We want a walking robot dinosaur for children from five up, one they snap together themselves from 20 to 30 pieces without tools and can pull apart again. It should walk on four legs on a table or a hard floor at one to two strides a second, light its eyes and make sounds. It should also react when you press its head (it bites), shake it, or wave a hand in front of its face. We're a toy brand and have it made under contract, about 200,000 a year. It's a mid-priced toy, so cost matters a lot, but it mustn't feel flimsy.

Built up and in its walking pose, it has to fit a display box 270 mm long, 125 wide and 150 high inside. Keep it under 280 g with cells. It runs on three AAA cells (LR03, 10.5 x 44.5 mm each), so 4.5 V, and shouldn't draw more than about 2.2 W with everything going. IEC 62115 applies: the cells sit behind a cover that needs a tool, and its fastener stays with the cover. Children will hold a leg while it walks, and that mustn't break anything. They'll pick it up by one leg, and it has to stay together. No piece should need more than 40 N to pull off. It'll also fall off tables, so plan for 0.75 m.

The maker is a toy moulder with a hand assembly line. They mould one colour at a time, with no two-shot work, and don't want more than three slides in any mould. Please keep wiring and electronics away from anything the child takes off.

The designer's answer:

**What the legs and the child ask for**

At the 280 g limit the toy weighs 2.7 N. That is little for a drive. The harder load is a child's hand on a moving foot, so the drive needs a defined slipping torque, and every piece behind it must carry that. The other loads are the push and pull of the snaps, and a fall.

The child's pieces carry no wires. The fixed centre is therefore a closed body and a closed inner head, and the rest is skin and legs. Putting the electronics in the removable skull would need about six contacts that a child mates by hand, so the skull is only a cover.

**One motor across the body**

A motor for each leg would put four 17 g motors into a 280 g toy, plus four gear trains and the control to keep them in step. One 130-size motor does the work. It lies across the body, parallel to the leg shaft, so plain spur gears are enough. Lengthways it would need a crown or worm stage. The can and its rear boss take 27 mm of the 37.4 mm inside the body.

Four module 0.5 stages, 8:28, 10:30, 10:30 and 10:32, give 100.8 to 1. At 9,000 rpm the cranks turn at 89 rpm, or 1.5 strides a second.

**Hind feet that lift, front feet that swing**

If all four legs only swung, every foot would scrub back and forth. Each hind leg therefore rides on a crank pin of 3.5 mm throw and slides on a fixed pin 15 mm below the shaft. Its ankle, 52 mm from the crank pin, follows an oval about 17 mm long and 8 mm high.

Crank-and-slot front legs would need a second driven shaft in the chest. Instead, an eccentric of 1.6 mm throw beside each crank drives a link to a 10 mm rocker arm at the shoulder. With the ankle 53 mm from the shoulder, this gives about the same length of step. The cranks stand opposite each other, and front and hind legs on one side move against each other, so diagonal legs step together. The price is that the front toes drag as they come forward.

**Torque, and the hand that holds a foot**

The whole weight on one crank needs 2.7 N x 3.5 mm = 9.5 mN·m. I allow 30 for friction and dragging toes. The motor's 1 W at 9,000 rpm is 1.06 mN·m, or 107 mN·m at the cranks before losses and about 70 after four meshes.

A toothed clutch on the cross shaft is meant to slip at 50 mN·m. Its spring, 0.7 mm wire compressed by 3.2 mm, presses with about 7 N. On 45-degree teeth at 3.7 mm radius that gives 26 mN·m without friction; greased friction, and the 0.8 mm by which the teeth lift against the spring, should bring it to about 50, which has to be measured. At 50, a crank pin sees 50 / 3.5 = 14 N square to its throw, a front leg's link 50 / 1.6 = 31 N, and a held foot pushes back with about 6 N along the stride, a hind one with up to 14 N vertically. The 4 mm acetal pin, loaded 3 mm out, then bends at 14 x 3 / 6.3 = 7 MPa.

The cross shaft is 3 mm steel with one flat, which carries the torque and sets the cranks opposite each other. Cranks and rockers run in greased holes in the body shells with 0.15 mm of play.

**Cells low, between the legs**

The cells lie lengthways in the belly, side by side, with their axes 40.5 mm above the floor. Crossways they would need 44.5 mm plus contacts, box and shell, about 55 mm in all, against the body's 41, and would push each leg out by 7 mm. On the back they would raise the centre of mass and put the door in sight.

The head overhangs the front toes, so weight there must stay low. With 50 g in the head, I estimate the centre of mass about 100 mm behind the nose. The front ankles work between 72 and 88 mm, the hind ones between 136 and 153.

**A head that bites, sees and lights**

The crest rests on a button. Pressing it moves a plunger 2.4 mm, which works a switch and pushes a lever 6.5 mm from the jaw's pivot, closing the jaw by 25 degrees. A spring returns the plunger.

For the waving hand, an infrared lamp and receiver sit in separate bores of a black holder, so that the lamp does not shine straight into the receiver. They look 12 degrees upward through the forehead. The skull slides on along the same slope, which lets it pass over the holder's nose. Green lenses with frosted film behind them spread the light of one LED per eye. The shake switch lies on the main board, beside the controller. It is 3.4 mm thick, because a 5 mm one would not go into the 4 mm between board and roof.

**Snaps for a five-year-old**

Front legs, guide pins, feet and tail stem hold by barbs 0.45 mm high with sloped return faces, so they let go instead of breaking. I estimate 15 N for a front leg, 20 N for a guide pin or the tail stem, and 35 N for a foot. The front leg's hexagon has one flat nearer its axis, and the guide pin and tail tongue are narrower above, so each goes in one way only. The front leg also keeps the flank armour on.

**What moulding asks of the shapes**

At 200,000 a year all plastic pieces are injection moulded, except the eyes' films, which are die cut. Skins, shells and legs are ABS, mostly 1.2 to 2 mm thick. Gears, cranks, links, rockers, guide pins and tail stem are acetal, which slides well and springs back. Each colour is its own piece. At the openings for neck, cell door and jaw, and at the clips of crest and fins, core and cavity meet on faces that lean 3 degrees. Gates on cranks and tail barrels sit on flats 0.5 mm deep, so their stubs clear the neighbours. The skull is the hardest mould: a core to the rear, one slide forward and a forked one downward, which uses all three slides.

Cell contacts are stamped from 0.3 mm phosphor bronze, and the cross shaft is cold headed from wire.

**Wires, assembly and service**

Four plugs of 2, 3, 4 and 6 pins join speaker, cells, motor and head to the main board; their different lengths show which goes where. Six leads pass through the fixed neck.

The drive is built as one unit and goes into the left shell first, because its right-hand link would otherwise catch plugged leads. Speaker, cell box, board and head follow, then the right shell and four screws. For repair, the child's pieces come off first, and the same four screws then open the body.

**Check against the brief**

- **Pieces:** met; 24 loose ones plus the body. Whether a five-year-old can push them home is to be tested.
- **Pace:** met by ratio, 1.5 strides a second at rated motor speed, within the 1 to 2 asked. Grip and the dragging front toes are to be tested on real floors.
- **Box:** met in the walking pose: 134 mm high, 110 wide, and about 243 long with the tail straight, against 150, 125 and 270. The crest upright reaches about 168 mm and fully opened fins about 130 mm wide, so both must be folded for packing.
- **Mass:** estimated at about 250 g with cells; to be weighed.
- **Power:** missed with everything going at once, and to be tested. Motor and speaker are budgeted at 0.5 A, and the two eye lamps and the infrared lamp add 0.02 A each, so all at once they would draw 0.56 A x 4.5 V = 2.5 W, over the 2.2 W allowed. The controller therefore pauses the legs during sounds, which keeps the speaker's 0.5 W / 4.5 V = 0.11 A off the walking load and leaves 0.45 x 4.5 = 2.0 W. Whether the toy may stand still during sounds is for the buyer to say; if not, the motor or speaker must draw less.
- **Lights, sound, head press, shake and wave:** all provided for; the wave's range in daylight is to be tested, and so is whether the steps alone trip the shake switch.
- **Held leg:** to be tested. The clutch limits the torque, but near the dead points of crank and link the forces can rise above those worked out here. These peaks have to be worked out for pins, links and rockers.
- **Pull-off below 40 N, and lifting by one leg:** to be tested. The foot's 35 N leaves little room for mould variation, so its barbs must be lowered. The weakest leg snap, 15 N, compares with 2.7 N of weight. Held sideways, though, the toy prises at that snap, over the rocker's rim, with about 2.7 x 26.5 / 5.2 = 14 N before any jerk, so its hold must be worked out for that. The collar's barb and the pins between the tail's segments have square backs, which must be sloped to let go.
- **Cell cover:** met; an M2 screw closes it, and a clip keeps the screw in the door. The other tests of IEC 62115, such as heating with a leg held, are still to be done.
- **Fall from 0.75 m:** to be tested, as is whether it feels flimsy. Ribs behind the cell contacts limit their bending.
- **Mould limits:** met; one colour per piece and three slides at most.
- **Wiring:** met; none enters a piece that the child removes.
- **Cost:** not costed. The many separate moulds are the main risk.

design.py (build123d, millimetres) builds the pieces and their assembly, and ends with product, the parts list, where each made piece names the folder of its shop programs. Its other words: bodies: what moves as one, the first standing still; joins: how the copies of a body hold; joints: a tree, each at 0 in the pose drawn; stops: copies that meet at the end of a range; loops: pins that close a linkage; couples: gears, screws, belts and cables; followers: pushed along until they touch; springs: their two ends; cables: drawn only; order: each copy with the way it comes from, and how far; show: about six seconds of the product at work; along: threaded on before the wire is fixed; yearly: how many are made in a year; spec: the ratings, loads, sizes and flows of such a product; drives: what moves each axis. Part 1 of 4:

FILE: design.py
"""Snap-together walking robot dinosaur: one motor, four legs, lit eyes, and a jaw that snaps when the crest is pressed."""
import math
from functools import cache

from build123d import *


# Pieces that are moulded across the robot are drawn in the side frame: X back from the nose, Y up from the floor,
# Z out from the centre plane toward the left flank. A right-hand piece is the mirror of the left-hand one.
SIDE = Rot(90, 0, 0)
WALL = 1.8
DRAFT = 1.0
SHUT_OFF = 3  # degrees: where a mould's core passes through a wall and shuts on the cavity
GATE_FLAT = 0.5  # sinks a gate's vestige below a round face that runs past another piece
PLAY = 0.3  # running fits between mouldings, on the diameter
JOURNAL_PLAY, DRIVE_PLAY = 0.15, 0.1  # the closer fits of the drive: cranks and rockers in the core; gears and links
GRIP, STEEL_GRIP = 0.1, 0.04  # crush ribs that a child pushes home, and steel in plastic, on the diameter
BARB, BARB_RETURN = 0.45, 0.38  # how far the kit's barbs stand out, and the length of the 50 degree face by which they let go
PEG_D, CRUSH_RIB_W = 3.0, 0.4

# Walking gear
CRANK = (137, 58)
CRANK_THROW = 3.5
CRANK_ANGLE = 10  # the left pin; the right one stands opposite
GUIDE = (137, 43)  # the fixed pin on which each hind leg slides and rocks
SHOULDER = (95.5, 61)
ECCENTRIC_THROW, ROCKER_ARM = 1.6, 10
DRUM_D, CRANK_PIN_D, ECCENTRIC_D, ROCKER_D, ROCKER_PIN_D, SHOULDER_AF = 12, 4, 8.4, 11.3, 4, 7.4
CRANK_FLANGE_D, CRANK_FLANGE_Z, ROCKER_HUB_D = 13.2, 19.4, 12.7
SHOULDER_PEG, SHOULDER_FLOOR = (1.2, 2.7), 22  # half the width and the height over the two prongs, and the hexagon socket's floor
SHOULDER_KEY = 3.1  # the hexagon's upper flat lies nearer the axis, so that a leg goes on one way only
SHOULDER_POST_Z, SHOULDER_PILOT_D = (7.8, 12.6), 6.8  # the collars that back the rockers, and the ends of their pilots
LINK_Z, BEARING_D, ARMOUR_RING_D = (16.4, 18.4), 14.6, 18
LEG_Z = 26.5  # inner face of all four legs
ANKLE_Z, ANKLE_R, ANKLE_PIN_D, ANKLE_SEAT = 37, 6.3, 5.4, 8
ANKLE_SWING, ANKLE_KEY = 15, 22  # degrees each way, and half a stop key
ANKLE_NOTCH = {"front": 17.3, "hind": -10.8}  # the middle of that swing on the left legs
FRONT_ANKLE, HIND_ANKLE = (-7, -52.6), (-3.8, -52.2)  # from the shoulder, and from the crank pin
GUIDE_D, SLOT_FLOOR = 5.4, (27.6, 29.1)
GUIDE_PEG, GUIDE_KEY, GUIDE_CATCH = (1.5, 2), 1, 22.5  # half the split peg's width and height, half the width of its narrow upper prong, and the ledge for its barbs

# Gear train, module 0.5, 100.8 to 1
MODULE, SHIFT, BACKLASH = 0.5, 0.4, 0.1
STAGES = [(8, 28), (10, 30), (10, 30), (10, 32)]
MOTOR_AT, MOTOR_FACE, PIN_ANGLES = (109.5, 68.5), 8.3, (6, -30)
WHEEL_Z, WHEEL_W, OUTPUT_W, PINION_W = (12.4, 10.1, 7.8, 5), 1.7, 2.2, 2.6  # 0.6 stays free over each compound gear, for its gate's vestige
WHEEL_HUB_D, MOTOR_PINION_Z = 7, 10.1
CASE_FLOOR, CASE_TOP, LID_TOP, CASE_WALL = (3, 4.5), 14.7, 16, 1.3
CASE_COVE, CASE_EDGE_R = 0.7, 1.5  # inside and outside, where the walls meet the floor
LID_PIN_PLAY, LID_PIN_FLOAT = 0.02, 0.24  # of the gear pins in the lid: where they locate it, and where they leave room for its shrinkage
CASE_SCREWS = [(126, 76.2), (121, 54.5), (97, 74)]
SHAFT_D, SHAFT_FLAT, SHAFT_LENGTH, GEAR_PIN_D, GEAR_BOSS_D, SLEEVE_D = 3, 1, 47, 2, 3.9, 5
LID_BOSS_D, SLEEVE_DRAFT = (GEAR_BOSS_D, 4.4, 4), 0.6
CLUTCH_D, CLUTCH_TEETH, CLUTCH_Z, CLUTCH_RISE, CLUTCH_BACK = 9, 6, 1.4, 0.8, -1.6
GEAR_NOSE_D, GEAR_NOSE_Z, CLUTCH_FLOOR = 4.9, 0.5, -0.2  # the output gear is fed at a nose, which stands free in the clutch's recess
CLUTCH_LUGS, CLUTCH_LUG_W, CLUTCH_LUG_R, HUB_SEAT, HUB_RIM = 3, 2.6, 5.85, -12.8, 0.5

# Core
CORE_Z, CORE_X, CORE_Y = 20.5, (83.5, 152), (33.5, 88.5)
CHEST_X, CHEST_R, CHEST_Y = 90.3, 14.5, (41.5, 67.5)
CORE_SCREWS = [(89, 83.5), (88.3, 40.4), (147.4, 76.5), (147.6, 47)]
WELL_D, WELL_FLOOR, BOSS_D, PILOT_D, SCREW_HOLE_D = 4.8, 2.5, 4.6, 1.7, 2.6
TIP_H, TIP_PLAY, TIP_FLOAT = 0.8, 0.1, 0.5  # the tips of a right shell's bosses in the left shell: where they locate it, and where they leave room for its shrinkage
ARMOUR_PEGS = [(131, 72), (90.5, 69.5), (118, 51)]
NECK_Y, NECK_Z = (70, 80), 6
TAIL_SOCKET_Y, TAIL_SOCKET_Z, TAIL_KEY_Z, TAIL_SOCKET_X = (59.5, 65), 3, 2.3, (149, 161)  # its upper half is narrower, as a key
SPEAKER_X, SPEAKER_Y, SPEAKER_D, SPEAKER_T = 85.4, 56, 20, 2.8
GRILLE = [(2.5, 50), (5.2, 51.5), (7.9, 53.5)]  # each slot's Z and its lower end
BOARD_X, BOARD_Y, BOARD_W, BOARD_T = (97, 134), 81.5, 23, 1.0
SWITCH_X, SWITCH_TRAVEL = 111.5, 2

# Cell bay for three AAA cells (IEC LR03, 10.5 x 44.5)
CELL_PITCH, CELL_Y, CELL_LENGTH = 10.7, 40.5, 44.3
BAY_X, BAY_LENGTH, BAY_HALF, BAY_Y, BAY_WALL = 118, 48.7, 16.3, (35.6, 45.8), 1.2
BAY_COVE = BAY_WALL / 2
EAR_Y, NUT_AF, NUT_H = (36.7, 38.9), 4, 1.6
DOOR_HALF, DOOR_SCREW_X, DOOR_T = 16, 146.9, 1.5
DOOR_SCREW_LENGTH, CLIP_GROOVE_D, CLIP_GROOVE = 6, 1.5, (1.45, 1.9)  # the groove is for a DIN 6799 1.5 clip, which keeps the screw in the door
STRIP, STRIP_BEND, LEAF_W, LEAF_LEAN, LEAF_LEAD, LEAF_TOE, LEAF_PRESS, LEAF_STOP = 0.3, 0.9, 4, 7, 30, 1.8, 0.7, 1.15
FLANGE_W, FLANGE_LENGTH, STUD_D, STUD_BACK = 6, 8.5, 1.8, 5.8

# Head
HEAD_Z, HEAD_TOP, HEAD_REAR = 15.8, 112, 77
EYE, EYE_D, EYE_SEAT_D = (50.5, 91.5), 21.6, 18.6
EYE_RISE, EYE_SPIGOT, IRIS_T, EYE_LAMP_Z, EYE_LEGS_Z = 3.8, 1.8, 0.5, 6, 4.6
HEAD_SCREWS = [(69.5, 102.5), (70, 86)]
HOOD, SKULL_DRAW = (18.7, 100.2), -12  # the window on the forehead, and the slope along which the infrared pair looks out of it and the skull slides on
HOLDER, HOLDER_ENDS, SENSOR_BACK, SENSOR_Z = (3, 5), (5.4, 19.4, 20.8), 16, 2  # half its height and width; its face, flange and back, and the pair's flanges, behind the window
HEAD_BOARD_X, HEAD_BOARD_Y, HEAD_BOARD_W = (42.5, 55.5), 80.2, 25
BUTTON_X, PUSH_ROD_X, BUTTON_TOP, BUTTON_TRAVEL, SPRING_Y = 52, 59, 114, 2.4, (79, 93)
SKULL_Z, SKULL_INSIDE = 22.4, 19.95
PUSH_SWITCH_H, PUSH_SWITCH_TRAVEL = 12, 2.5
JAW, JAW_OPEN, JAW_SWING, JAW_RIM, JAW_EAR_Z, JAW_PIN_D = (53, 70.5), 26, 25, -3.5, (15.4, 17), 3
JAW_LEVER_AT, JAW_LEVER_R = (4.5, -4.7), 1.5
CREST, CREST_RAKE, KNUCKLE_D, KNUCKLE_Z, CREST_BAR_D = (37.7, 112.6), 22, 6, 6, 3.8
FIN_BAR_D, FIN_BAR_Z, FIN_BAR_LENGTH, FIN_BASE = 2.6, 21.4, 10, 7.2
UPPER_FIN, UPPER_FIN_RAKE, UPPER_FIN_SPREAD = (68.6, 97), 19, 28
LOWER_FIN, LOWER_FIN_RAKE, LOWER_FIN_SPREAD = (68.5, 73.4), -8, 39

# Tail
TAIL_PIVOTS, TAIL_Y, TAIL_BENDS = (172, 189, 205.6), 75.5, (12, 19, 5)
TAIL_SWING = 20
TAIL_PIN_D, TAIL_PIN_H, TAIL_POST_D, LUG_T, LUG_LENGTH = 2.6, 0.55, 5, 1.1, 6.4


def polar(r, degrees, about=(0, 0)):
    return about[0] + r * math.cos(math.radians(degrees)), about[1] + r * math.sin(math.radians(degrees))


def bearing_of(a, b):
    return math.degrees(math.atan2(b[1] - a[1], b[0] - a[0]))


def meet(a, ra, b, rb):
    """The point ra from a and rb from b, to the left of the line from a to b."""
    d = math.dist(a, b)
    return polar(ra, bearing_of(a, b) + math.degrees(math.acos((ra * ra + d * d - rb * rb) / (2 * ra * d))), a)


def lean(depth, draft=DRAFT):
    return abs(depth) * math.tan(math.radians(draft))


def outline(points, inset=0.0, z=0.0):
    """A closed outline through corners (x, y) or (x, y, radius), moved in by inset, at the height z."""
    corners = [Vector(p[0], p[1], z) for p in points]
    n = len(corners)
    hand = math.copysign(1, sum(corners[k - 1].cross(corners[k]).Z for k in range(n)))
    ways = [(corners[(k + 1) % n] - corners[k]).normalized() for k in range(n)]
    inward = [Vector(-w.Y, w.X) * hand for w in ways]
    corners = [c + (inward[k - 1] + inward[k]) * (inset / (1 + inward[k - 1].dot(inward[k]))) for k, c in enumerate(corners)]
    turns = [math.atan2(ways[k - 1].cross(ways[k]).Z, ways[k - 1].dot(ways[k])) for k in range(n)]
    radii = [max(p[2] - inset * hand * math.copysign(1, t), 0.2) if len(p) > 2 else 0 for p, t in zip(points, turns)]
    legs = [r * math.tan(abs(t) / 2) for r, t in zip(radii, turns)]
    fits = [min(1, 0.96 * (corners[(k + 1) % n] - corners[k]).length / (legs[k] + legs[(k + 1) % n] + 1e-9)) for k in range(n)]
    legs = [leg * min(fits[k - 1], fits[k]) for k, leg in enumerate(legs)]
    edges = []
    for k, c in enumerate(corners):
        if legs[k]:
            edges.append(Edge.make_tangent_arc(c - ways[k - 1] * legs[k], ways[k - 1], c + ways[k] * legs[k]))
        edges.append(Edge.make_line(c + ways[k] * legs[k], corners[(k + 1) % n] - ways[k] * legs[(k + 1) % n]))
    return Wire(edges)


def plate(points, z0, z1, inset=0.0):
    return Solid.extrude(Face(outline(points, inset, z0)), (0, 0, z1 - z0))


def drafted(points, z0, z1, inset=0.0, edge=0.0, draft=DRAFT):
    """The outline at z0, narrowing toward z1 by the draft; edge bevels the far rim."""
    top, way = inset + lean(z1 - z0, draft), math.copysign(1, z1 - z0)
    levels = [(inset, z0), (top, z1 - way * edge), (top + edge, z1)] if edge else [(inset, z0), (top, z1)]
    return Solid.make_loft([outline(points, *level) for level in levels], ruled=True)


def tub(points, z0, z1, r, inset=0.0):
    """A drafted body whose far rim is rounded."""
    body = drafted(points, z0, z1, inset, draft=0.6)
    return body.fillet(r, body.edges().filter_by_position(Axis.Z, z1 - 0.01, z1 + 0.01))


def notch(points, top):
    """An opening in a half shell's rim, of that outline at its top. It widens toward the parting, so that the mould shuts on a slope."""
    return drafted(points, top, -1, draft=-SHUT_OFF)


def crowned(points, z0, z1, crown, wall=0.0):
    """A drafted body whose far rim rolls over by crown (in, down); with wall, the room inside it."""
    across, down = crown
    side = lean(z1 - down - z0, 1.5)
    start = z0 - bool(wall)
    levels = [(wall + side * k / 3, start + (z1 - down - start) * k / 3) for k in range(3)]
    for t in (0, 20, 40, 60, 80):
        c, s = math.cos(math.radians(t)), math.sin(math.radians(t)) / math.sin(math.radians(80))
        levels.append((side + wall + max(across - wall, 0.4) * (1 - c) + 0.006 * t, z1 - down + (down - wall) * s))
    return Solid.make_loft([outline(points, *level) for level in levels], ruled=bool(wall))


def box_outline(x0, x1, y0, y1, r=0):
    return [(x, y, r) if r else (x, y) for x, y in ((x0, y0), (x1, y0), (x1, y1), (x0, y1))]


def bar_outline(a, b, width, r=None):
    """A bar from a to b with round ends, or with corners of radius r."""
    way, half = bearing_of(a, b), width / 2
    return [(*polar(half * math.sqrt(2), way + turn, end), r or half) for end, turn in ((a, 135), (a, 225), (b, -45), (b, 45))]


def slot_outline(at, toward, width, travel):
    """A short slot that points toward another place."""
    return bar_outline(*[polar(s * travel / 2, bearing_of(at, toward), at) for s in (-1, 1)], width)


def hexagon(af, turn=0, at=(0, 0)):
    return [polar(af / math.sqrt(3), turn + 60 * k, at) for k in range(6)]


def moved(points, by):
    return [(x + by[0], y + by[1], *rest) for x, y, *rest in points]


def block(x0, x1, y0, y1, z0, z1):
    return Solid.make_box(x1 - x0, y1 - y0, z1 - z0, Plane((x0, y0, z0)))


def turned(profile, at=(0, 0), angle=360):
    """A solid of revolution about Z through corners (r, z) or (r, z, radius)."""
    return Pos(*at) * Solid.revolve(Plane.XZ * Face(outline(profile)), angle, Axis.Z)


def peg(at, d, z0, z1, draft=0.0, tip=0.0):
    """A round peg of diameter d at z0 that narrows toward z1 by the draft; tip is its lead-in."""
    r, way = d / 2 - lean(z1 - z0, draft), math.copysign(1, z1 - z0)
    end = [(r, z1 - way * tip), (r - tip, z1)] if tip else [(r, z1)]
    return turned([(0, z0), (d / 2, z0), *end, (0, z1)], at)


def ring(at, inner, outer, z0, z1):
    return turned(box_outline(inner / 2, outer / 2, z0, z1), at)


def sector(at, r, start, angle, z0, z1):
    return Pos(*at) * Rot(0, 0, start) * turned(box_outline(0, r, z0, z1), angle=angle)


def faceted(facets, radius, wall=0.0):
    """The body behind flat facets (point, outward normal), its edges rounded; with wall, the room inside it."""
    body, depth = block(-300, 300, -300, 300, -300, 300), max(radius, wall)
    for point, normal in facets:
        normal = Vector(normal).normalized()
        body = body.split(Plane(Vector(point) - normal * depth, z_dir=normal), Keep.BOTTOM)
    return body.offset_3d([], radius - wall, kind=Kind.ARC) if radius > wall else body


def skin_loft(sections, wall=0.0):
    """A smooth body along X through (x, corners (y, z, radius)); with wall, the room inside it."""
    return Solid.make_loft([Plane.YZ * outline(corners, wall, x) for x, corners in sections])


def far_side(z=0.0):
    """All that lies behind the plane Z = z."""
    return block(-300, 300, -300, 300, z - 100, z)


def both_halves(half):
    """A half in front of the centre plane, with its mirror."""
    return half + half.mirror(Plane.XY)


def other_hand(shape, plane=Plane.XY):
    with BuildPart() as piece:
        add(shape)
        mirror(about=plane, mode=Mode.REPLACE)
    return piece.part


# ---------------------------------------------------------------- places that follow from the sizes
CENTRES = [MODULE * (a + b) / 2 for a, b in STAGES]
PIN_1 = polar(CENTRES[0], PIN_ANGLES[0], MOTOR_AT)
PIN_2 = polar(CENTRES[1], PIN_ANGLES[1], PIN_1)
PIN_3 = meet(PIN_2, CENTRES[2], CRANK, CENTRES[3])
AXLES = [MOTOR_AT, PIN_1, PIN_2, PIN_3, CRANK]
LINK_LENGTH = math.dist(CRANK, polar(ROCKER_ARM, -90, SHOULDER))
CRANK_ANGLES = (CRANK_ANGLE, CRANK_ANGLE + 180)  # left, right
CRANK_PINS = [polar(CRANK_THROW, a, CRANK) for a in CRANK_ANGLES]
ECCENTRICS = [polar(ECCENTRIC_THROW, a, CRANK) for a in CRANK_ANGLES]
ROCKER_PINS = [meet(e, LINK_LENGTH, SHOULDER, ROCKER_ARM) for e in ECCENTRICS]
ROCKER_ANGLES = [bearing_of(SHOULDER, p) for p in ROCKER_PINS]
SHOULDER_TURNS = [a + 90 for a in ROCKER_ANGLES]  # a front leg is drawn with its rocker's arm straight down
SLOT_ANGLES = [bearing_of(p, GUIDE) for p in CRANK_PINS]


def fin_frame(at, rake):
    """X back along the cheek, Y along the bar that a fin clips onto."""
    return Pos(*at, FIN_BAR_Z) * Rot(0, 0, rake)


FIN_FRAMES = [fin_frame(UPPER_FIN, UPPER_FIN_RAKE), fin_frame(LOWER_FIN, LOWER_FIN_RAKE)]
FIN_WINDOWS = [(-4.6, 4.6), (-6, 4.6)]  # from X, to X
GROOVE_Z, GROOVE_REACH = FIN_BAR_Z - 0.3, 1.8  # the floor of the grooves inside the skull that run off from the fins' bars, and their width at a bar's top


def draw_frame(at):
    """X back along the way that the skull slides on."""
    return Pos(*at) * Rot(0, 0, SKULL_DRAW)


def tunnel(rows):
    """A body along the infrared pair's line of sight, through (distance behind the window, half height, half width)."""
    return draw_frame(HOOD) * Solid.make_loft([Plane.YZ * outline(box_outline(-h, h, -w, w, 0.6), 0, s) for s, h, w in rows], ruled=True)


# ---------------------------------------------------------------- core and inner head
CORE = [((0, CORE_Y[1], 0), (0, 1, 0.03)), ((0, 79.3, CORE_Z), (0, 1, 0.85)), ((0, 0, CORE_Z), (0, 0, 1)), ((0, CORE_Y[0], 0), (0, -1, 0.018)), ((CORE_X[0], 0, 0), (-1, 0, 0.02)),
        ((83.8, 0, 16), (-1, 0, 0.9)), ((CORE_X[1], 0, 0), (1, 0, 0.02)), ((144, CORE_Y[1], 0), (1, 1, 0.03)), ((146, 0, CORE_Z), (1, 0, 0.9)), ((141, 79.3, CORE_Z), (0.6, 1, 1.3)), ((0, 0, -8), (0, 0, -1))]
FLANK = CORE_Z - WALL  # inner face of the flank
BAY_ENDS = (BAY_X - BAY_LENGTH / 2, BAY_X + BAY_LENGTH / 2)
BAY_TOP = BAY_Y[1] + BAY_WALL
LID_PEGS = [CASE_SCREWS[0], CASE_SCREWS[2]]
CASE_POST = (131, 76)


def chest(wall=0.0):
    r, (y0, y1) = CHEST_R - wall, CHEST_Y
    return upright([(0, y0 + wall), (r, y0 + wall + 0.4, 9 - wall), (r, y1 - wall - 0.4, 2 - wall / 2), (0, y1 - wall)], CHEST_X) & block(60, 88 + wall, 0, 100, -20, 20)


def grille_slots():
    """Sound slots in the chest, along X."""
    return [Plane.YZ * plate(box_outline(low, 64, z - 0.6, z + 0.6, 0.5), 60, 82.2) for z, low in GRILLE]


def screw_wells(places, top):
    return [turned([(0, -2), (SCREW_HOLE_D / 2, -2), (SCREW_HOLE_D / 2, WELL_FLOOR), (WELL_D / 2, WELL_FLOOR), (WELL_D / 2 + lean(top, 0.6), top + 3), (0, top + 3)], at) for at in places]


def screw_bosses(places, top, wells):
    """Round the wells of a left shell; or the right shell's bosses, with their pilot holes."""
    if wells:
        return [peg(at, 7, -1, top, draft=-0.6) for at in places]
    return [turned([(PILOT_D / 2 + 0.1, -1), (BOSS_D / 2, -1), (BOSS_D / 2 + lean(top, 0.6), top), (0, top), (0, top - 5), (PILOT_D / 2 - 0.1, top - 5)], at) for at in places]


def boss_tips(places):
    return [turned([(PILOT_D / 2 + 0.08, 0.1), (BOSS_D / 2, 0.1), (BOSS_D / 2, 0.3 - TIP_H), (BOSS_D / 2 - 0.3, -TIP_H), (PILOT_D / 2 + 0.3, -TIP_H), (PILOT_D / 2 + 0.09, 0.3 - TIP_H)], at) for at in places]


def tip_recess(at, play=TIP_PLAY):
    return peg(at, BOSS_D + play, -1, TIP_H)


def core_tip_recesses():
    """The tip beside the cranks locates the shells, the one across from it turns them into line in a slot, and the other two stand free."""
    far, *free, near = CORE_SCREWS
    return [tip_recess(near), plate(slot_outline(far, near, BOSS_D + TIP_PLAY, TIP_FLOAT - TIP_PLAY), -1, TIP_H), *[tip_recess(at, TIP_FLOAT) for at in free]]


def rib(x0, x1, y0, y1, z, top):
    """A rib of that size at its tip z, which thickens toward the wall."""
    return drafted(box_outline(x0, x1, y0, y1), z, top, draft=-0.6)


def guide_socket():
    """Narrower above, so that the guide pin goes in with its long tab down only."""
    (x, y), w, h, key = GUIDE, GUIDE_PEG[0] + 0.05, GUIDE_PEG[1] + 0.05, GUIDE_KEY + 0.05
    return [(x - w, y - h), (x + w, y - h), (x + w, y), (x + key, y), (x + key, y + h), (x - key, y + h), (x - key, y), (x - w, y)]


def board_slot(ends, y, width):
    """With a lead-in at the tips of its ribs."""
    slot = box_outline(ends[0] - 0.1, ends[1] + 0.1, y - 0.05, y + BOARD_T + 0.05)
    return Solid.make_loft([outline(slot, inset, width / 2 + z) for inset, z in ((-0.4, -1.6), (0, -0.9), (0, 0.1))], ruled=True)


def boss_ties(left):
    """Webs from the core's screw bosses to the walls beside them."""
    w, (front, rear) = 2.4 if left else 1.5, CORE_X
    (x0, y0), (x1, y1), (x2, y2), (x3, y3) = CORE_SCREWS
    webs = [(front, x0 + w, y0 - w, CORE_Y[1]), (front, x1, y1 - w, y1 + w), (x2, rear, y2 - w, y2 + (6 if left else w)), (x3, rear, y3 - w, y3 + w)]
    return [rib(*web, -1, CORE_Z) - peg(at, 2 * w + 1, -2, CORE_Z + 1) for web, at in zip(webs, CORE_SCREWS)]


def core_notches():
    """For the neck, the cell door and that door's ear."""
    top, belly = DOOR_HALF + 0.15, (CORE_Y[0] - 0.5, 35.9)
    half = BAY_LENGTH / 2 + 0.3 - lean(top, SHUT_OFF)
    return [notch(box_outline(CORE_X[0] - 0.5, 86, *NECK_Y), NECK_Z + 0.1), notch(box_outline(BAY_X - half, BAY_X + half, *belly), top), notch(box_outline(140, DOOR_SCREW_X + 3.25, *belly), 3.3)]


@cache
def core_skin(left):
    with BuildPart() as skin:
        add([faceted(CORE, 2), chest()])
        # Spine, ribs on the shoulder and the belly, and the socket under the chest
        add([drafted([(94, 87), (94, 89.7, 0.5), (128, 89.5, 0.5), (128, 87)], -1, 3.6, edge=0.4), drafted(box_outline(126.5, 141.5, 86, 89.2, 0.8), -1, 6.4, edge=0.5)])
        add([drafted(box_outline(x, x + 1.5, 74, 80.2), 17, CORE_Z + 0.18, edge=0.15) for x in (96.6, 99.4, 102.2)])
        add([plate(box_outline(x, x + 2.4, 37.6, 47.6), CORE_Z - 0.4, CORE_Z + 1) for x in range(98, 132, 4)], mode=Mode.SUBTRACT)
        add(symmetric([(80.4, 35, 0.5), (80.4, 40.6, 0.5), (85, 42), (85, 34)], 4.6, edge=1.4)[0])
        # Bearings for the rocker and the crank, socket for the hind leg's guide pin, and the tail's socket
        add([peg(at, BEARING_D, CORE_Z - 1, top, draft=DRAFT, tip=0.2) for at, top in ((SHOULDER, LEG_Z - 0.3), (CRANK, CORE_Z + 2.4))])
        add(peg(GUIDE, 9.4, CORE_Z - 1, SLOT_FLOOR[0] - 0.3, draft=DRAFT))
        add(Solid.make_loft([outline(guide_socket(), inset, z) for inset, z in ((0, GUIDE_CATCH), (-0.045, SLOT_FLOOR[0] - 0.6), (-0.35, SLOT_FLOOR[0] - 0.25))], ruled=True), mode=Mode.SUBTRACT)
        add(drafted(box_outline(150, TAIL_SOCKET_X[1], TAIL_SOCKET_Y[0] - 1.6, TAIL_SOCKET_Y[1] + 1.6), -1, TAIL_SOCKET_Z + 1.6))
        add(far_side(), mode=Mode.SUBTRACT)
        if left:
            add(screw_wells(CORE_SCREWS, CORE_Z), mode=Mode.SUBTRACT)
    return skin.part


@cache
def core_room(left):
    """The inside of a core shell, with its openings."""
    with BuildPart() as room:
        add([faceted(CORE, 2, WALL), chest(WALL)])
        # Slots for the board, the speaker and the cell box
        for x in (BOARD_X[0] + 1, BOARD_X[1] - 5):
            add(rib(x, x + 4, BOARD_Y - 1.3, BOARD_Y + BOARD_T + 1.3, BOARD_W / 2 - 1.5, CORE_Z), mode=Mode.SUBTRACT)
        add(board_slot(BOARD_X, BOARD_Y, BOARD_W))
        for x in (BOARD_X[0] - 1.4, BOARD_X[1] + 0.2):
            add(rib(x, x + 1.2, BOARD_Y - 0.4, BOARD_Y + BOARD_T + 0.4, BOARD_W / 2 - 1.5, CORE_Z), mode=Mode.SUBTRACT)
        for x, top in ((SPEAKER_X - 1.4, 7.6), (SPEAKER_X + SPEAKER_T + 0.2, 0)):
            add(rib(x, x + 1.2, SPEAKER_Y - 7.6, SPEAKER_Y + top, 7.2, CORE_Z), mode=Mode.SUBTRACT)
        for y, depth in ((-7, SPEAKER_T + 0.5), (7, SPEAKER_T - 0.6)):
            add(rib(SPEAKER_X - 0.5, SPEAKER_X + depth, SPEAKER_Y + y - 0.55, SPEAKER_Y + y + 0.55, 6.6, CORE_Z) - Plane.YZ * peg((SPEAKER_Y, 0), SPEAKER_D + 0.2, 80, 95), mode=Mode.SUBTRACT)
        x0, x1 = BAY_ENDS[0] - BAY_WALL - 0.15, BAY_ENDS[1] + BAY_WALL + 0.15
        add([rib(104, 124, BAY_TOP + 0.1, BAY_TOP + 1.3, 14.4, CORE_Z), rib(x0 - 1.3, x0 - 0.1, 45, 47.6, 14, CORE_Z), rib(x1 + 0.1, x1 + 1.3, 35, 42, 14, CORE_Z)], mode=Mode.SUBTRACT)
        add([rib(x, x + 1.2, 35, 46, BAY_HALF + BAY_WALL + 0.15, CORE_Z) for x in (100, 128)], mode=Mode.SUBTRACT)
        # Rib over the door's nut, which keeps it in its pocket
        add(rib(x1 + 0.8, DOOR_SCREW_X + 1.5, EAR_Y[1] + NUT_H + 0.15, EAR_Y[1] + NUT_H + 1.35, 1.3, CORE_Z), mode=Mode.SUBTRACT)
        add(screw_bosses(CORE_SCREWS, CORE_Z, left) + boss_ties(left), mode=Mode.SUBTRACT)
        if left:
            add([peg(at, PEG_D + 0.1, FLANK - 1, CORE_Z + 1) for at in LID_PEGS] + core_tip_recesses())
        else:
            add([ring(MOTOR_AT, 10.2, 12.6, FLANK - 1.6, CORE_Z), peg(CASE_POST, 3, -1, CORE_Z, draft=-0.6)], mode=Mode.SUBTRACT)
            add(turned([(0, FLANK - 1.7), (5.55, FLANK - 1.7), (5.1, FLANK - 1.1), (5.1, FLANK + 0.5), (0, FLANK + 0.5)], MOTOR_AT))
        # Openings: crank, shoulder, armour pegs, guide pin, neck, cell door, switch, tail, and the blind socket under the chest
        add([peg(at, d + JOURNAL_PLAY, FLANK - 0.2, LEG_Z, draft=0.6) for at, d in ((CRANK, DRUM_D), (SHOULDER, ROCKER_D))])
        add(peg(CRANK, CRANK_FLANGE_D + PLAY, FLANK - 1, CRANK_FLANGE_Z + 0.15))
        add([peg(at, PEG_D, FLANK - 1, CORE_Z + 1) for at in ARMOUR_PEGS])
        add(drafted(moved(box_outline(-GUIDE_PEG[0], GUIDE_PEG[0], -GUIDE_PEG[1] - 0.7, GUIDE_PEG[1] + 0.7), GUIDE), FLANK - 0.5, GUIDE_CATCH, inset=-0.25))
        add(core_notches())
        add(plate(box_outline(SWITCH_X - 2.1, SWITCH_X + 2.1, 85, 91), -1, 1))
        add([plate(box_outline(TAIL_SOCKET_X[0], TAIL_SOCKET_X[1] + 1, TAIL_SOCKET_Y[0], top), -1, z) for top, z in ((sum(TAIL_SOCKET_Y) / 2 + 0.1, TAIL_SOCKET_Z), (TAIL_SOCKET_Y[1], TAIL_KEY_Z))])
        add(plate(box_outline(79, 83.4, 36.4, 39.4), -1, 2.6))
    return room.part


def make_core_left():
    with BuildPart() as shell:
        add(core_skin(True))
        add([core_room(True), *grille_slots()], mode=Mode.SUBTRACT)
    return shell.part


def make_core_right():
    with BuildPart() as shell:
        add(core_skin(False))
        add([core_room(False), *grille_slots()], mode=Mode.SUBTRACT)
        add(boss_tips(CORE_SCREWS))
        add(peg(CASE_POST, 3, 0.1, -CASE_FLOOR[0] + 0.05))
        mirror(about=Plane.XY, mode=Mode.REPLACE)
    return shell.part


HEAD = [((0, HEAD_TOP, 0), (0, 1, 0.03)), ((0, 103.5, HEAD_Z), (0, 1, 1.3)), ((0, 0, HEAD_Z), (0, 0, 1)), ((37, 75.5, 0), (-0.16, -1, 0.03)), ((50, 78.6, HEAD_Z), (-0.16, -1, 0.9)),
        ((35.4, 78.7, 0), (-0.79, -0.62, 0.03)), ((30.6, 88, 0), (-0.88, 0.47, 0.03)), ((38, 90, HEAD_Z), (-1, 0, 1)), ((HEAD_REAR, 0, 0), (1, 0, 0.03)), ((73, 0, HEAD_Z), (1, 0, 0.8)), ((0, 0, -8), (0, 0, -1))]
NECK_FLANGE, COLLAR_X = 2.4, (81.5, 83.4)
NECK_END = CORE_X[0] + WALL + 0.2 + NECK_FLANGE
IRIS_D, IRIS_Z = EYE_SEAT_D - 0.2, HEAD_Z - EYE_SPIGOT - IRIS_T
JAW_LUG_Z, JAW_LUG_R, JAW_ARCH = (JAW_EAR_Z[1] + 0.3, JAW_EAR_Z[1] + 2.5), 3.3, 74.2


def skull_catch():
    """The pad that runs in the groove behind an upper fin's bar, and the barb that drops into that fin's window."""
    slant, edge = math.radians(UPPER_FIN_RAKE - SKULL_DRAW), FIN_WINDOWS[0][1] - 0.05
    half = FIN_BAR_LENGTH / 2 * math.cos(slant) - 0.05
    pad = draw_frame(UPPER_FIN) * drafted(box_outline(5.7, 7.7, -half, half + GROOVE_REACH * math.sin(slant), 0.6), GROOVE_Z - 0.05, 6, draft=-0.6)
    side = [(1.8, 10), (2, GROOVE_Z - 0.2), (edge - 0.9, GROOVE_Z + 0.5), (edge - BARB_RETURN - 0.15, GROOVE_Z + 0.5), (edge, GROOVE_Z - 0.1), (edge + 1.4, GROOVE_Z - 0.2), (edge + 1.6, 10)]
    barb = SIDE * plate(side, -3, 3) & drafted(box_outline(0, 8, -2, 2), 10, 23, draft=0.6)
    return [pad, Pos(0, 0, -FIN_BAR_Z) * FIN_FRAMES[0] * barb]


JAW_ARCH_OUTLINE = box_outline(JAW[0] - JAW_LUG_R - 0.2, JAW[0] + JAW_LUG_R + 0.2, 65, JAW_ARCH, 0.3)  # in the head's underside, where the mould reaches the jaw's lug


def head_notches():
    """Under the jaw's lug, for the sensors' holder, and through the neck."""
    h, w = HOLDER
    return [notch(JAW_ARCH_OUTLINE, JAW_LUG_Z[0]), draw_frame(HOOD) * notch(box_outline(14.5, HOLDER_ENDS[2] + 2, -h - 0.02, h + 0.02), w + 0.05),
            notch(box_outline(72, NECK_END + 0.4, NECK_Y[0] + 2, NECK_Y[1] - 2), NECK_Z - 1.6)]


@cache
def head_skin(left):
    with BuildPart() as skin:
        add(faceted(HEAD, 2))
        # Neck, with a flange behind the core's front wall and a chin and a web before it
        add(drafted(box_outline(70, NECK_END - 1, *NECK_Y), -1, NECK_Z))
        add(drafted(box_outline(NECK_END - NECK_FLANGE, NECK_END, NECK_Y[0] - 1.4, NECK_Y[1] - 0.2), -1, NECK_Z + 2.6))
        add([drafted(box_outline(HEAD_REAR - 1, CORE_X[0] - 0.1, NECK_Y[0] - 2, NECK_Y[0] + 1), -1, 4.6), drafted(box_outline(HEAD_REAR - 1, COLLAR_X[0] - 0.1, NECK_Y[1] - 1, NECK_Y[1] + 3), -1, 1.2)])
        # Lug for the jaw, the skull's catch, and the seat for iris and lens
        lug = [(-JAW_LUG_R, -JAW_LUG_R, JAW_LUG_R), (JAW_LUG_R, -JAW_LUG_R, JAW_LUG_R), (JAW_LUG_R, JAW_ARCH - JAW[1] + 2.2, 0.5), (-JAW_LUG_R, JAW_ARCH - JAW[1] + 2.2, 0.5)]
        add(drafted(moved(lug, JAW), JAW_LUG_Z[1], 8, inset=0.05, draft=-0.6))
        add(skull_catch())
        add([peg(EYE, EYE_SEAT_D, IRIS_Z, HEAD_Z + 1), far_side()], mode=Mode.SUBTRACT)
        if left:
            add(screw_wells(HEAD_SCREWS, HEAD_Z), mode=Mode.SUBTRACT)
    return skin.part


@cache
def head_room(left):
    """The inside of a head shell, with its openings."""
    (h, w), (_, flange, back) = HOLDER, HOLDER_ENDS
    with BuildPart() as room:
        add(faceted(HEAD, 2, WALL))
        add([*screw_bosses(HEAD_SCREWS, HEAD_Z, left), peg(EYE, EYE_SEAT_D + 2.4, IRIS_Z - 1, HEAD_Z, draft=-DRAFT), drafted(JAW_ARCH_OUTLINE, -1, HEAD_Z, inset=-2.2, draft=-0.6)], mode=Mode.SUBTRACT)
        if left:
            add([tip_recess(at) for at in HEAD_SCREWS])
        # Slot for the board, shelf for the spring, ribs with notches for the flange of the sensors' holder
        x0, x1 = HEAD_BOARD_X
        add(rib(x0 - 1.3, x1 + 1.3, HEAD_BOARD_Y - 1.3, HEAD_BOARD_Y + BOARD_T + 1.3, HEAD_BOARD_W / 2 - 1.5, HEAD_Z), mode=Mode.SUBTRACT)
        add(board_slot(HEAD_BOARD_X, HEAD_BOARD_Y, HEAD_BOARD_W))
        add(rib(PUSH_ROD_X - 3.2, PUSH_ROD_X + 3.2, SPRING_Y[0] - 1.3, SPRING_Y[0], -1, HEAD_Z), mode=Mode.SUBTRACT)
        add([draw_frame(HOOD) * rib(14, back + 1.3, s * (h + 0.2), s * (h + 2.3), -1, HEAD_Z) for s in (1, -1)], mode=Mode.SUBTRACT)
        add(draw_frame(HOOD) * drafted(box_outline(flange - 0.02, back + 0.02, -h - 1.05, h + 1.05), w + 1.1, -1, draft=-0.6))
        # Openings: jaw, holder, neck, eye, button, and the push rod's, which runs into the jaw's
        add([*head_notches(), peg(JAW, JAW_PIN_D + PLAY, JAW_LUG_Z[0] - 1, JAW_LUG_Z[1] + 1)])
        add(peg(EYE, EYE_SEAT_D - 2, IRIS_Z - 2, HEAD_Z + 1))
        add(plate(box_outline(BUTTON_X - 4.15, BUTTON_X + 4.15, 108, 114), -1, 1.65))
        add([plate(box_outline(x, PUSH_ROD_X + 1.65, 68, y), -1, 1.65) for x, y in ((PUSH_ROD_X - 1.65, SPRING_Y[0] + 1), (JAW[0] + JAW_LUG_R - 0.5, JAW_ARCH + 1))])
    return room.part


def make_head_left():
    with BuildPart() as shell:
        add(head_skin(True))
        add(head_room(True), mode=Mode.SUBTRACT)
    return shell.part


def make_head_right():
    with BuildPart() as shell:
        add(head_skin(False))
        add(head_room(False), mode=Mode.SUBTRACT)
        add(boss_tips(HEAD_SCREWS))
        mirror(about=Plane.XY, mode=Mode.REPLACE)
    return shell.part


def make_eye():
    """A green lens, Z = 0 on the head's flank."""
    r, seat = EYE_D / 2, EYE_SEAT_D / 2 - 0.04
    with BuildPart() as lens:
        with BuildSketch(Plane.XZ):
            with BuildLine():
                Polyline((0, EYE_RISE - 1.4), (0, EYE_RISE))
                TangentArc((0, EYE_RISE), (r - 0.6, 0.9), tangent=(1, 0))
                Polyline((r - 0.6, 0.9), (r, 0.9), (r, 0), (seat, 0), (seat, 0.3 - EYE_SPIGOT), (seat - 0.3, -EYE_SPIGOT), (seat - 1.2, -EYE_SPIGOT), (seat - 1.25, 0.5))
                TangentArc((0, EYE_RISE - 1.4), (seat - 1.25, 0.5), tangent=(1, 0))
            make_face()
        revolve(axis=Axis.Z)
    return lens.part


def make_iris():
    """A frosted film behind the lens, which spreads the lamp's light over the whole eye."""
    with BuildPart() as iris:
        with BuildSketch():
            Circle(IRIS_D / 2)
        extrude(amount=IRIS_T)
    return iris.part


def make_sensor_holder():
    """Two black tubes that keep the infrared sender's light from the receiver and from the white skull: Z back from the window."""
    (h, w), (face, flange, back) = HOLDER, HOLDER_ENDS
    with BuildPart() as holder:
        add([drafted(box_outline(-w, w, -h, h, 0.8), flange, face, edge=0.3, draft=0.6), plate(box_outline(-w - 1, w + 1, -h - 1, h + 1, 0.8), flange, back)])
        add(holder_room(), mode=Mode.SUBTRACT)
        add([peg((s * SENSOR_Z, 0), 3.02, SENSOR_BACK, face - 1, draft=-0.55) for s in (1, -1)], mode=Mode.SUBTRACT)
    return holder.part


def holder_room():
    """Behind the tubes, for the flanges and leads of the pair."""
    return drafted(box_outline(-SENSOR_Z - 1.92, SENSOR_Z + 1.92, -1.92, 1.92, 1.5), SENSOR_BACK - 1, HOLDER_ENDS[2] + 1, draft=-0.6)


PUSH_SWITCH_TOP = HEAD_BOARD_Y + BOARD_T + PUSH_SWITCH_H
PUSH_ROD_END = JAW[1] + polar(math.hypot(*JAW_LEVER_AT), bearing_of((0, 0), JAW_LEVER_AT) + JAW_OPEN)[1] + JAW_LEVER_R


def make_plunger():
    """The head button: its foot meets the switch, and its rod carries the spring and works the jaw."""
    x, rod, seat, stop = BUTTON_X, PUSH_ROD_X, SPRING_Y[1], HEAD_TOP - WALL - 0.05
    tip = PUSH_SWITCH_TOP + 0.3
    with BuildPart() as plunger:
        add(plate([(x - 4, BUTTON_TOP, 0.8), (x - 4, stop), (x - 5.4, stop), (x - 5.4, stop - 1.6), (x - 1.5, stop - 3.5, 1), (x - 1.5, tip, 0.3), (rod - 3, tip), (rod - 3, seat), (rod - 1.5, seat), (rod - 1.5, PUSH_ROD_END, 0.2),
                   (rod + 1.5, PUSH_ROD_END, 0.2), (rod + 1.5, seat), (rod + 3, seat), (rod + 3, seat + 2.6, 1), (x + 1.5, seat + 4.6, 1), (x + 1.5, stop - 3.5, 1), (x + 5.4, stop - 1.6), (x + 5.4, stop), (x + 4, stop), (x + 4, BUTTON_TOP, 0.8)], -1.5, 1.5))
    return plunger.part


# ---------------------------------------------------------------- gearbox, cranks and links
CASE_OUTLINE = [(100.5, 56.8, 3), (100.5, 69, 1), (93.1, 70, 3), (93.1, 78, 3), (101, 79.9, 4), (139, 79.9, 5), (146.2, 72, 6), (147.2, 48, 9.9), (128, 48, 8), (117.5, 50.2, 3), (115.5, 56.8, 1.5)]
MOTOR_D, MOTOR_FLATS, MOTOR_LENGTH, MOTOR_EDGE_R = 20, 15, 25, 0.8  # a 130-size can


def teeth_outline(teeth, z):
    """Involute teeth, the first one on X. Pinions are shifted out and wheels in, against undercut."""
    shift = SHIFT if teeth < 17 else -SHIFT
    pitch, angle = MODULE * teeth / 2, math.radians(20)
    base, root, tip = pitch * math.cos(angle), pitch - MODULE * (1.25 - shift), pitch + MODULE * ((0.9 if teeth < 17 else 1) + shift)

    def half(r):
        roll = math.acos(min(base / r, 1))
        return math.degrees((MODULE * (math.pi / 2 + 2 * shift * math.tan(angle)) - BACKLASH / 2) / (2 * pitch) + math.tan(angle) - angle - math.tan(roll) + roll)

    start, edges = max(base, root), []
    for k in range(teeth):
        turn = 360 * k / teeth
        up, down = ([Vector(*polar(r, turn + s * half(r)), z) for r in (start, (start + tip) / 2, tip)] for s in (-1, 1))
        gap = [Vector(*polar(root, a), z) for a in (turn + half(root), turn + 360 / teeth - half(root))]
        edges += [Edge.make_three_point_arc(*up), Edge.make_line(up[2], down[2]), Edge.make_three_point_arc(*down[::-1]), Edge.make_line(*gap)]
        if base > root:
            edges += [Edge.make_line(down[0], gap[0]), Edge.make_line(gap[1], Vector(*polar(base, turn + 360 / teeth - half(base)), z))]
    return Face(Wire(edges))


def gear_angles():
    """Where each axle stands, from the motor to the cranks, so that all teeth mesh."""
    angles = [CRANK_ANGLE]
    for (pinion, wheel), a, b in zip(STAGES[::-1], AXLES[-2::-1], AXLES[::-1]):
        line = bearing_of(a, b)
        angles.insert(0, line - (0.5 - (line + 180 - angles[0]) * wheel / 360 % 1) * 360 / pinion)
    return angles


def make_pinion():
    with BuildPart() as pinion:
        extrude(teeth_outline(STAGES[0][0], 0), 4, dir=(0, 0, 1))
        add(turned([(0, 0), (1.15, 0), (0.97, 0.3), (0.97, 4), (0, 4)]), mode=Mode.SUBTRACT)
    return pinion.part


def compound_gear(wheel, pinion):
    with BuildPart() as gear:
        extrude(teeth_outline(wheel, 0), WHEEL_W, dir=(0, 0, 1))
        extrude(teeth_outline(pinion, 0), PINION_W, dir=(0, 0, -1))
        add(ring((0, 0), WHEEL_HUB_D, MODULE * wheel - 4.4, WHEEL_W - 0.3, WHEEL_W), mode=Mode.SUBTRACT)
        add(peg((0, 0), GEAR_PIN_D + DRIVE_PLAY, -PINION_W, WHEEL_W), mode=Mode.SUBTRACT)
    return gear.part


def make_first_gear():
    return compound_gear(STAGES[0][1], STAGES[1][0])


def make_middle_gear():
    return compound_gear(STAGES[1][1], STAGES[2][0])


def clutch_teeth(spare=0.0):
    """Face teeth with flanks of 45 degrees, which ride over each other at about 50 mN m, greased; with spare, their grooves, open at both ends."""
    tooth = Plane.YZ * plate([(-1.2 - spare, CLUTCH_Z), (-0.4 - spare, CLUTCH_Z - CLUTCH_RISE), (0.4 + spare, CLUTCH_Z - CLUTCH_RISE), (1.2 + spare, CLUTCH_Z)], 2.2, 5)
    return [Rot(0, 0, 360 * k / CLUTCH_TEETH) * (tooth if spare else tooth & ring((0, 0), 5.9, CLUTCH_D - 0.1, 0, 3)) for k in range(CLUTCH_TEETH)]


def clutch_lugs(width, r, z0, z1):
    return [Rot(0, 0, 360 * k / CLUTCH_LUGS) * block(4, r, -width / 2, width / 2, z0, z1) for k in range(CLUTCH_LUGS)]


def shaft_socket(mouth, end):
    """A press fit for the cross shaft, its flat toward Y, with a lead-in at its mouth."""
    r, flat, lead = (SHAFT_D - STEEL_GRIP) / 2, SHAFT_FLAT - STEEL_GRIP / 2, mouth + math.copysign(0.5, end - mouth)
    return turned([(0, mouth), (r + 0.35, mouth), (r, lead), (r, end), (0, end)]) & Plane.YZ * plate([(-3, mouth), (flat + 0.35, mouth), (flat, lead), (flat, end), (-3, end)], -3, 3)


ECCENTRIC_END = LINK_Z[0] - 0.1


def make_output_gear():
    """Loose on the cross shaft, which it drives through the clutch."""
    with BuildPart() as gear:
        extrude(teeth_outline(STAGES[3][1], WHEEL_Z[3]), OUTPUT_W, dir=(0, 0, 1))
        add([peg((0, 0), CLUTCH_D, WHEEL_Z[3], CLUTCH_Z, draft=0.6), peg((0, 0), SLEEVE_D, WHEEL_Z[3] + 1, ECCENTRIC_END, draft=SLEEVE_DRAFT)])
        add([*clutch_teeth(), peg((0, 0), GEAR_NOSE_D, CLUTCH_Z, GEAR_NOSE_Z)])
        add(peg((0, 0), SHAFT_D + DRIVE_PLAY, 0, LINK_Z[0]), mode=Mode.SUBTRACT)
    return gear.part


def make_clutch():
    """Loose on the cross shaft. Its lugs slide in the hub's slots, so far out that their friction can't lock it."""
    with BuildPart() as clutch:
        add([peg((0, 0), CLUTCH_D, CLUTCH_BACK, CLUTCH_Z), peg((0, 0), 4.85, CLUTCH_BACK, CLUTCH_BACK - 2.8, tip=0.2)])
        add(clutch_lugs(CLUTCH_LUG_W, CLUTCH_LUG_R, CLUTCH_BACK, HUB_RIM - 0.1))
        add([*clutch_teeth(0.03), peg((0, 0), GEAR_NOSE_D + 0.5, CLUTCH_FLOOR, 3)], mode=Mode.SUBTRACT)
        add(turned([(0, -6), (SHAFT_D / 2 + 0.08, -6), (SHAFT_D / 2 + 0.08, CLUTCH_FLOOR - 0.4), (SHAFT_D / 2 + 0.58, CLUTCH_FLOOR + 0.1), (0, CLUTCH_FLOOR + 0.1)]), mode=Mode.SUBTRACT)
    return clutch.part

def make_clutch_hub():
    """Fast on the cross shaft: it seats the spring, takes the clutch's lugs, and keeps the right link on its eccentric."""
    back, bore, r, pilot = -ECCENTRIC_END, CLUTCH_D / 2 + 0.15, CLUTCH_LUG_R, HUB_SEAT + 2.8
    with BuildPart() as hub:
        add(turned([(0, back), (6.7, back), (6.7, back + 1.2), (r + 0.3, back + 1.2), (r + 0.1, HUB_RIM), (bore + 0.15, HUB_RIM), (bore, HUB_SEAT), (2.45, HUB_SEAT), (2.4, pilot), (0, pilot)]))
        add(clutch_lugs(CLUTCH_LUG_W + PLAY, r + 1, CLUTCH_BACK - CLUTCH_RISE - 0.5, HUB_RIM + 1), mode=Mode.SUBTRACT)
        add(shaft_socket(pilot, back), mode=Mode.SUBTRACT)
    return hub.part


SHAFT_LEAD = 0.3


def make_cross_shaft():
    """Its one flat sets the two cranks opposite each other, and lets them on in no other way."""
    with BuildPart() as shaft:
        Cylinder(SHAFT_D / 2, SHAFT_LENGTH)
        chamfer(shaft.edges().filter_by(GeomType.CIRCLE), SHAFT_LEAD)
        split(bisect_by=Plane((0, SHAFT_FLAT, 0), z_dir=(0, 1, 0)), keep=Keep.BOTTOM)
    return shaft.part


def spring_tube(outer, wire, length):
    with BuildPart() as spring:
        with BuildSketch():
            Circle(outer / 2)
            Circle(outer / 2 - wire, mode=Mode.SUBTRACT)
        extrude(amount=length)
    return spring.part


CLUTCH_SPRING = {"wire": 0.7, "outer": 6.4, "active_coils": 6, "free_length": 14.4, "fitted_length": round(CLUTCH_BACK - HUB_SEAT, 2)}
BUTTON_SPRING = {"wire": 0.4, "outer": 5.6, "active_coils": 9, "free_length": 19, "fitted_length": SPRING_Y[1] - SPRING_Y[0]}


def make_clutch_spring():
    return spring_tube(CLUTCH_SPRING["outer"], CLUTCH_SPRING["wire"], CLUTCH_SPRING["fitted_length"])


def make_button_spring():
    return spring_tube(BUTTON_SPRING["outer"], BUTTON_SPRING["wire"], BUTTON_SPRING["fitted_length"])


def motor_form(spare, z0, z1, draft=0.0):
    x, y = MOTOR_AT
    return peg(MOTOR_AT, MOTOR_D + 2 * spare, z0, z1, draft=draft) & drafted(box_outline(x - MOTOR_FLATS / 2 - spare, x + MOTOR_FLATS / 2 + spare, y - 15, y + 15), z0, z1, draft=draft)


def motor_pocket():
    """With a cove round its floor, inside the can's drawn edge."""
    pocket = motor_form(0.14, CASE_FLOOR[0], MOTOR_FACE, draft=0.6)
    return pocket.fillet(CASE_COVE, pocket.edges().group_by(Axis.Z)[-1])


def motor_housing():
    """Round that pocket, with coves at its foot and where its top meets the case's walls."""
    floor, shelf = CASE_FLOOR[1], MOTOR_FACE + CASE_WALL
    top = shelf + CASE_COVE + 0.1
    side = lambda r: [(r + 1, floor - 1), (r + 1, floor - 0.02), (r, floor - 0.02, CASE_COVE), (r - lean(top - floor, 0.6), top)]
    flat = side(MOTOR_FLATS / 2 + 1.39)
    housing = turned([(0, floor - 1), *side(MOTOR_D / 2 + 1.39), (0, top)]) & SIDE * plate(flat + [(-x, *rest) for x, *rest in flat[::-1]], -15, 15)
    return Pos(*MOTOR_AT) * housing - tub(CASE_OUTLINE, CASE_TOP + 1, shelf, CASE_COVE, CASE_WALL - 0.12)


@cache
def gear_case_room():
    floor = CASE_FLOOR[1]
    with BuildPart() as room:
        add(tub(CASE_OUTLINE, CASE_TOP + 1, floor, CASE_COVE, CASE_WALL - 0.1))
        add(motor_housing(), mode=Mode.SUBTRACT)
        add(peg(CRANK, CLUTCH_D + 2.6, floor - 1, WHEEL_Z[3] - 0.2), mode=Mode.SUBTRACT)
        for at, z, end in zip(AXLES[1:4], WHEEL_Z, PIN_ENDS):
            add(peg(at, GEAR_BOSS_D, floor - 1, z - PINION_W - 0.15, draft=0.6), mode=Mode.SUBTRACT)
            add(peg(at, GEAR_PIN_D - 0.02, end, z))
    return room.part


PIN_TOP = 16.4
PIN_ENDS = (PIN_TOP - 8, PIN_TOP - 14, PIN_TOP - 14)


def shoulder_well():
    """The room in front of the case for the left rocker. It wraps round the case's corner, and its free sides slope for the mould."""
    floor = CASE_FLOOR[1]
    well = drafted(moved(box_outline(-7, 9, -5.6, 5.1), SHOULDER), floor, CASE_TOP + 1, draft=-SHUT_OFF)
    return well - drafted(CASE_OUTLINE, floor - 1, CASE_TOP + 2, inset=0.12, draft=0.6)


def make_gear_case():
    (x, y), (collar, end), r, floor = MOTOR_AT, SHOULDER_POST_Z, SHOULDER_PILOT_D / 2, CASE_FLOOR[0]
    parting = CASE_FLOOR[1]
    with BuildPart() as case:
        add(tub(CASE_OUTLINE, CASE_TOP, floor, CASE_EDGE_R))
        add([peg(at, 4.3, floor, PIN_ENDS[1] - 1) for at in (PIN_2, PIN_3)])
        add([gear_case_room(), shoulder_well()], mode=Mode.SUBTRACT)
        add(motor_pocket(), mode=Mode.SUBTRACT)
        add([peg(MOTOR_AT, 6.15, MOTOR_FACE, CASE_TOP), peg(CRANK, CLUTCH_D + DRIVE_PLAY, 0, WHEEL_Z[3])], mode=Mode.SUBTRACT)
        add([peg(at, SCREW_HOLE_D, 0, CASE_FLOOR[1]) for at in CASE_SCREWS], mode=Mode.SUBTRACT)
        # Crush ribs that grip the motor
        ribs = [(x + s * (MOTOR_FLATS / 2 + 0.47), y + dy) for s in (1, -1) for dy in (-4.5, 4.5)] + [(x, y + s * (MOTOR_D / 2 + 0.47)) for s in (1, -1)]
        add([peg(at, 1, MOTOR_FACE, floor + 0.5, tip=0.3) for at in ribs])
        # Post across the shoulders: each rocker sits on a pilot, and a collar takes the push that snaps its leg on
        half = [(r - 1.3, end), (r - 0.35, end), (r, end - 0.5), (r + 0.05, collar), (4.6, collar)]
        add(turned([(r - 1.47, parting), *half, (4.74, parting), *[(a, -b) for a, b in half[::-1]]], SHOULDER))
        add([drafted(moved(box_outline(3.6, reach, -2.8, 2.8), SHOULDER), parting, z) for reach, z in ((6.1, collar - 0.4), (6.25, floor))])
    return case.part


def lid_pin_holes():
    """The first pin locates the lid and the third turns it into line in a slot; the second, which stands deepest in the case, has room all round."""
    top, close = PIN_TOP + 0.1, GEAR_PIN_D + LID_PIN_PLAY
    return [peg(PIN_1, close, top, WHEEL_Z[0], draft=-0.55), peg(PIN_2, GEAR_PIN_D + LID_PIN_FLOAT, top, WHEEL_Z[1], draft=-0.55),
            drafted(slot_outline(PIN_3, PIN_1, close, LID_PIN_FLOAT - LID_PIN_PLAY), top, WHEEL_Z[2], draft=-0.55)]


def make_gear_lid():
    with BuildPart() as lid:
        add(plate(CASE_OUTLINE, CASE_TOP, LID_TOP))
        add(plate(CASE_OUTLINE, CASE_TOP - 0.8, CASE_TOP, CASE_WALL + 0.05) - plate(CASE_OUTLINE, CASE_TOP - 1, CASE_TOP, CASE_WALL + 1))
        for at, z, d in zip(AXLES[1:4], WHEEL_Z, LID_BOSS_D):
            add([peg(at, d, CASE_TOP, z + WHEEL_W + 0.15, draft=0.6), peg(at, 4.2, LID_TOP, PIN_TOP + 1.1)])
        add(lid_pin_holes(), mode=Mode.SUBTRACT)
        add([peg(at, BOSS_D, CASE_TOP, CASE_FLOOR[1], draft=0.6, tip=0.4) for at in CASE_SCREWS])
        add([peg(at, PILOT_D + 0.1, CASE_FLOOR[1], CASE_TOP, draft=0.5) for at in CASE_SCREWS], mode=Mode.SUBTRACT)
        # Pegs that locate the gearbox in the left shell
        for at in LID_PEGS:
            add([peg(at, 4.2, LID_TOP, FLANK, draft=DRAFT), peg(at, PEG_D, FLANK, CORE_Z - 0.2, tip=0.3)])
        add([peg(CRANK, SLEEVE_D - 2 * lean(CASE_TOP - WHEEL_Z[3] - 1, SLEEVE_DRAFT) + DRIVE_PLAY, CASE_TOP - 1, LID_TOP), peg(MOTOR_AT, 3, CASE_TOP, LID_TOP)], mode=Mode.SUBTRACT)
    return lid.part


def crank_socket():
    """Blind, so that the two cranks shut the cross shaft in."""
    return shaft_socket(ECCENTRIC_END, SHAFT_LENGTH / 2 + 0.2)


def make_crank():
    """The eccentric for the link, the flange that keeps it in the shell, the drum that runs there, and the pin for the hind leg."""
    face, end = LINK_Z[1] + 0.15, LEG_Z - 0.3
    with BuildPart() as crank:
        add([peg((0, 0), DRUM_D, face, end, draft=0.6, tip=0.4), peg((0, 0), CRANK_FLANGE_D, face, CRANK_FLANGE_Z)])
        add(turned([(2.9, face + 1.6), (4.6, face + 1.6), (4.7, end), (2.8, end)]) - peg((CRANK_THROW, 0), CRANK_PIN_D + 0.3, face, end, draft=0.6), mode=Mode.SUBTRACT)
        add([peg((ECCENTRIC_THROW, 0), ECCENTRIC_D, face, ECCENTRIC_END, tip=0.3), peg((CRANK_THROW, 0), CRANK_PIN_D, end, end + 6, draft=0.5, tip=0.4)])
        add(crank_socket(), mode=Mode.SUBTRACT)
        # Flat on the flange, for the gate
        add(block(-CRANK_FLANGE_D, GATE_FLAT - CRANK_FLANGE_D / 2, -4, 4, face, CRANK_FLANGE_Z), mode=Mode.SUBTRACT)
    return crank.part


def make_link():
    with BuildPart() as link:
        with BuildSketch(Plane.XY.offset(LINK_Z[0])):
            Circle(ECCENTRIC_D / 2 + 1.7)
            Rectangle(LINK_LENGTH, 5.6, align=(Align.MIN, Align.CENTER))
            with Locations((LINK_LENGTH, 0)):
                Circle(ROCKER_PIN_D / 2 + 1.4)
                Circle((ROCKER_PIN_D + DRIVE_PLAY) / 2, mode=Mode.SUBTRACT)
            Circle((ECCENTRIC_D + DRIVE_PLAY) / 2, mode=Mode.SUBTRACT)
        extrude(amount=LINK_Z[1] - LINK_Z[0])
    return link.part


ROCKER_FACE, ROCKER_BACK = LINK_Z[0] - 0.2, LINK_Z[0] - 3.2


def shoulder_hexagon():
    """As it stands on the leg, the key upward."""
    r, low = SHOULDER_AF / math.sqrt(3), -SHOULDER_AF / 2
    return [(r, 0), (r - SHOULDER_KEY / math.sqrt(3), SHOULDER_KEY), (SHOULDER_KEY / math.sqrt(3) - r, SHOULDER_KEY), (-r, 0), (-r / 2, low), (r / 2, low)]


def make_rocker():
    """The shoulder's hub: a keyed socket that turns a front leg, a ledge for that leg's barbs, and a sleeve on the gear case's post. Its arm lies along X."""
    (w, h), back = SHOULDER_PEG, SHOULDER_POST_Z[0] + 0.15
    with BuildPart() as rocker:
        add([drafted([(0, -4.2), (ROCKER_ARM + 2.6, -2.8, 2.4), (ROCKER_ARM + 2.6, 2.8, 2.4), (0, 4.2)], ROCKER_FACE, ROCKER_BACK), peg((0, 0), 9.6, ROCKER_FACE, back, draft=0.6)])
        add([peg((0, 0), ROCKER_HUB_D, ROCKER_FACE, FLANK - 0.2, draft=0.6), peg((0, 0), ROCKER_D, FLANK - 0.2, LEG_Z, draft=0.6, tip=0.4)])
        add(peg((ROCKER_ARM, 0), ROCKER_PIN_D, ROCKER_FACE, LINK_Z[1] + 0.1, tip=0.3))
        add(Rot(0, 0, 90) * drafted(shoulder_hexagon(), LEG_Z, SHOULDER_FLOOR, inset=-0.015, draft=0.6), mode=Mode.SUBTRACT)
        add(drafted(box_outline(-h - 0.05, h + 0.05, -w - 0.1, w + 0.1), ROCKER_FACE, SHOULDER_FLOOR, draft=-0.6), mode=Mode.SUBTRACT)
        add(peg((0, 0), SHOULDER_PILOT_D + PLAY, ROCKER_FACE, back, draft=-0.6), mode=Mode.SUBTRACT)
    return rocker.part
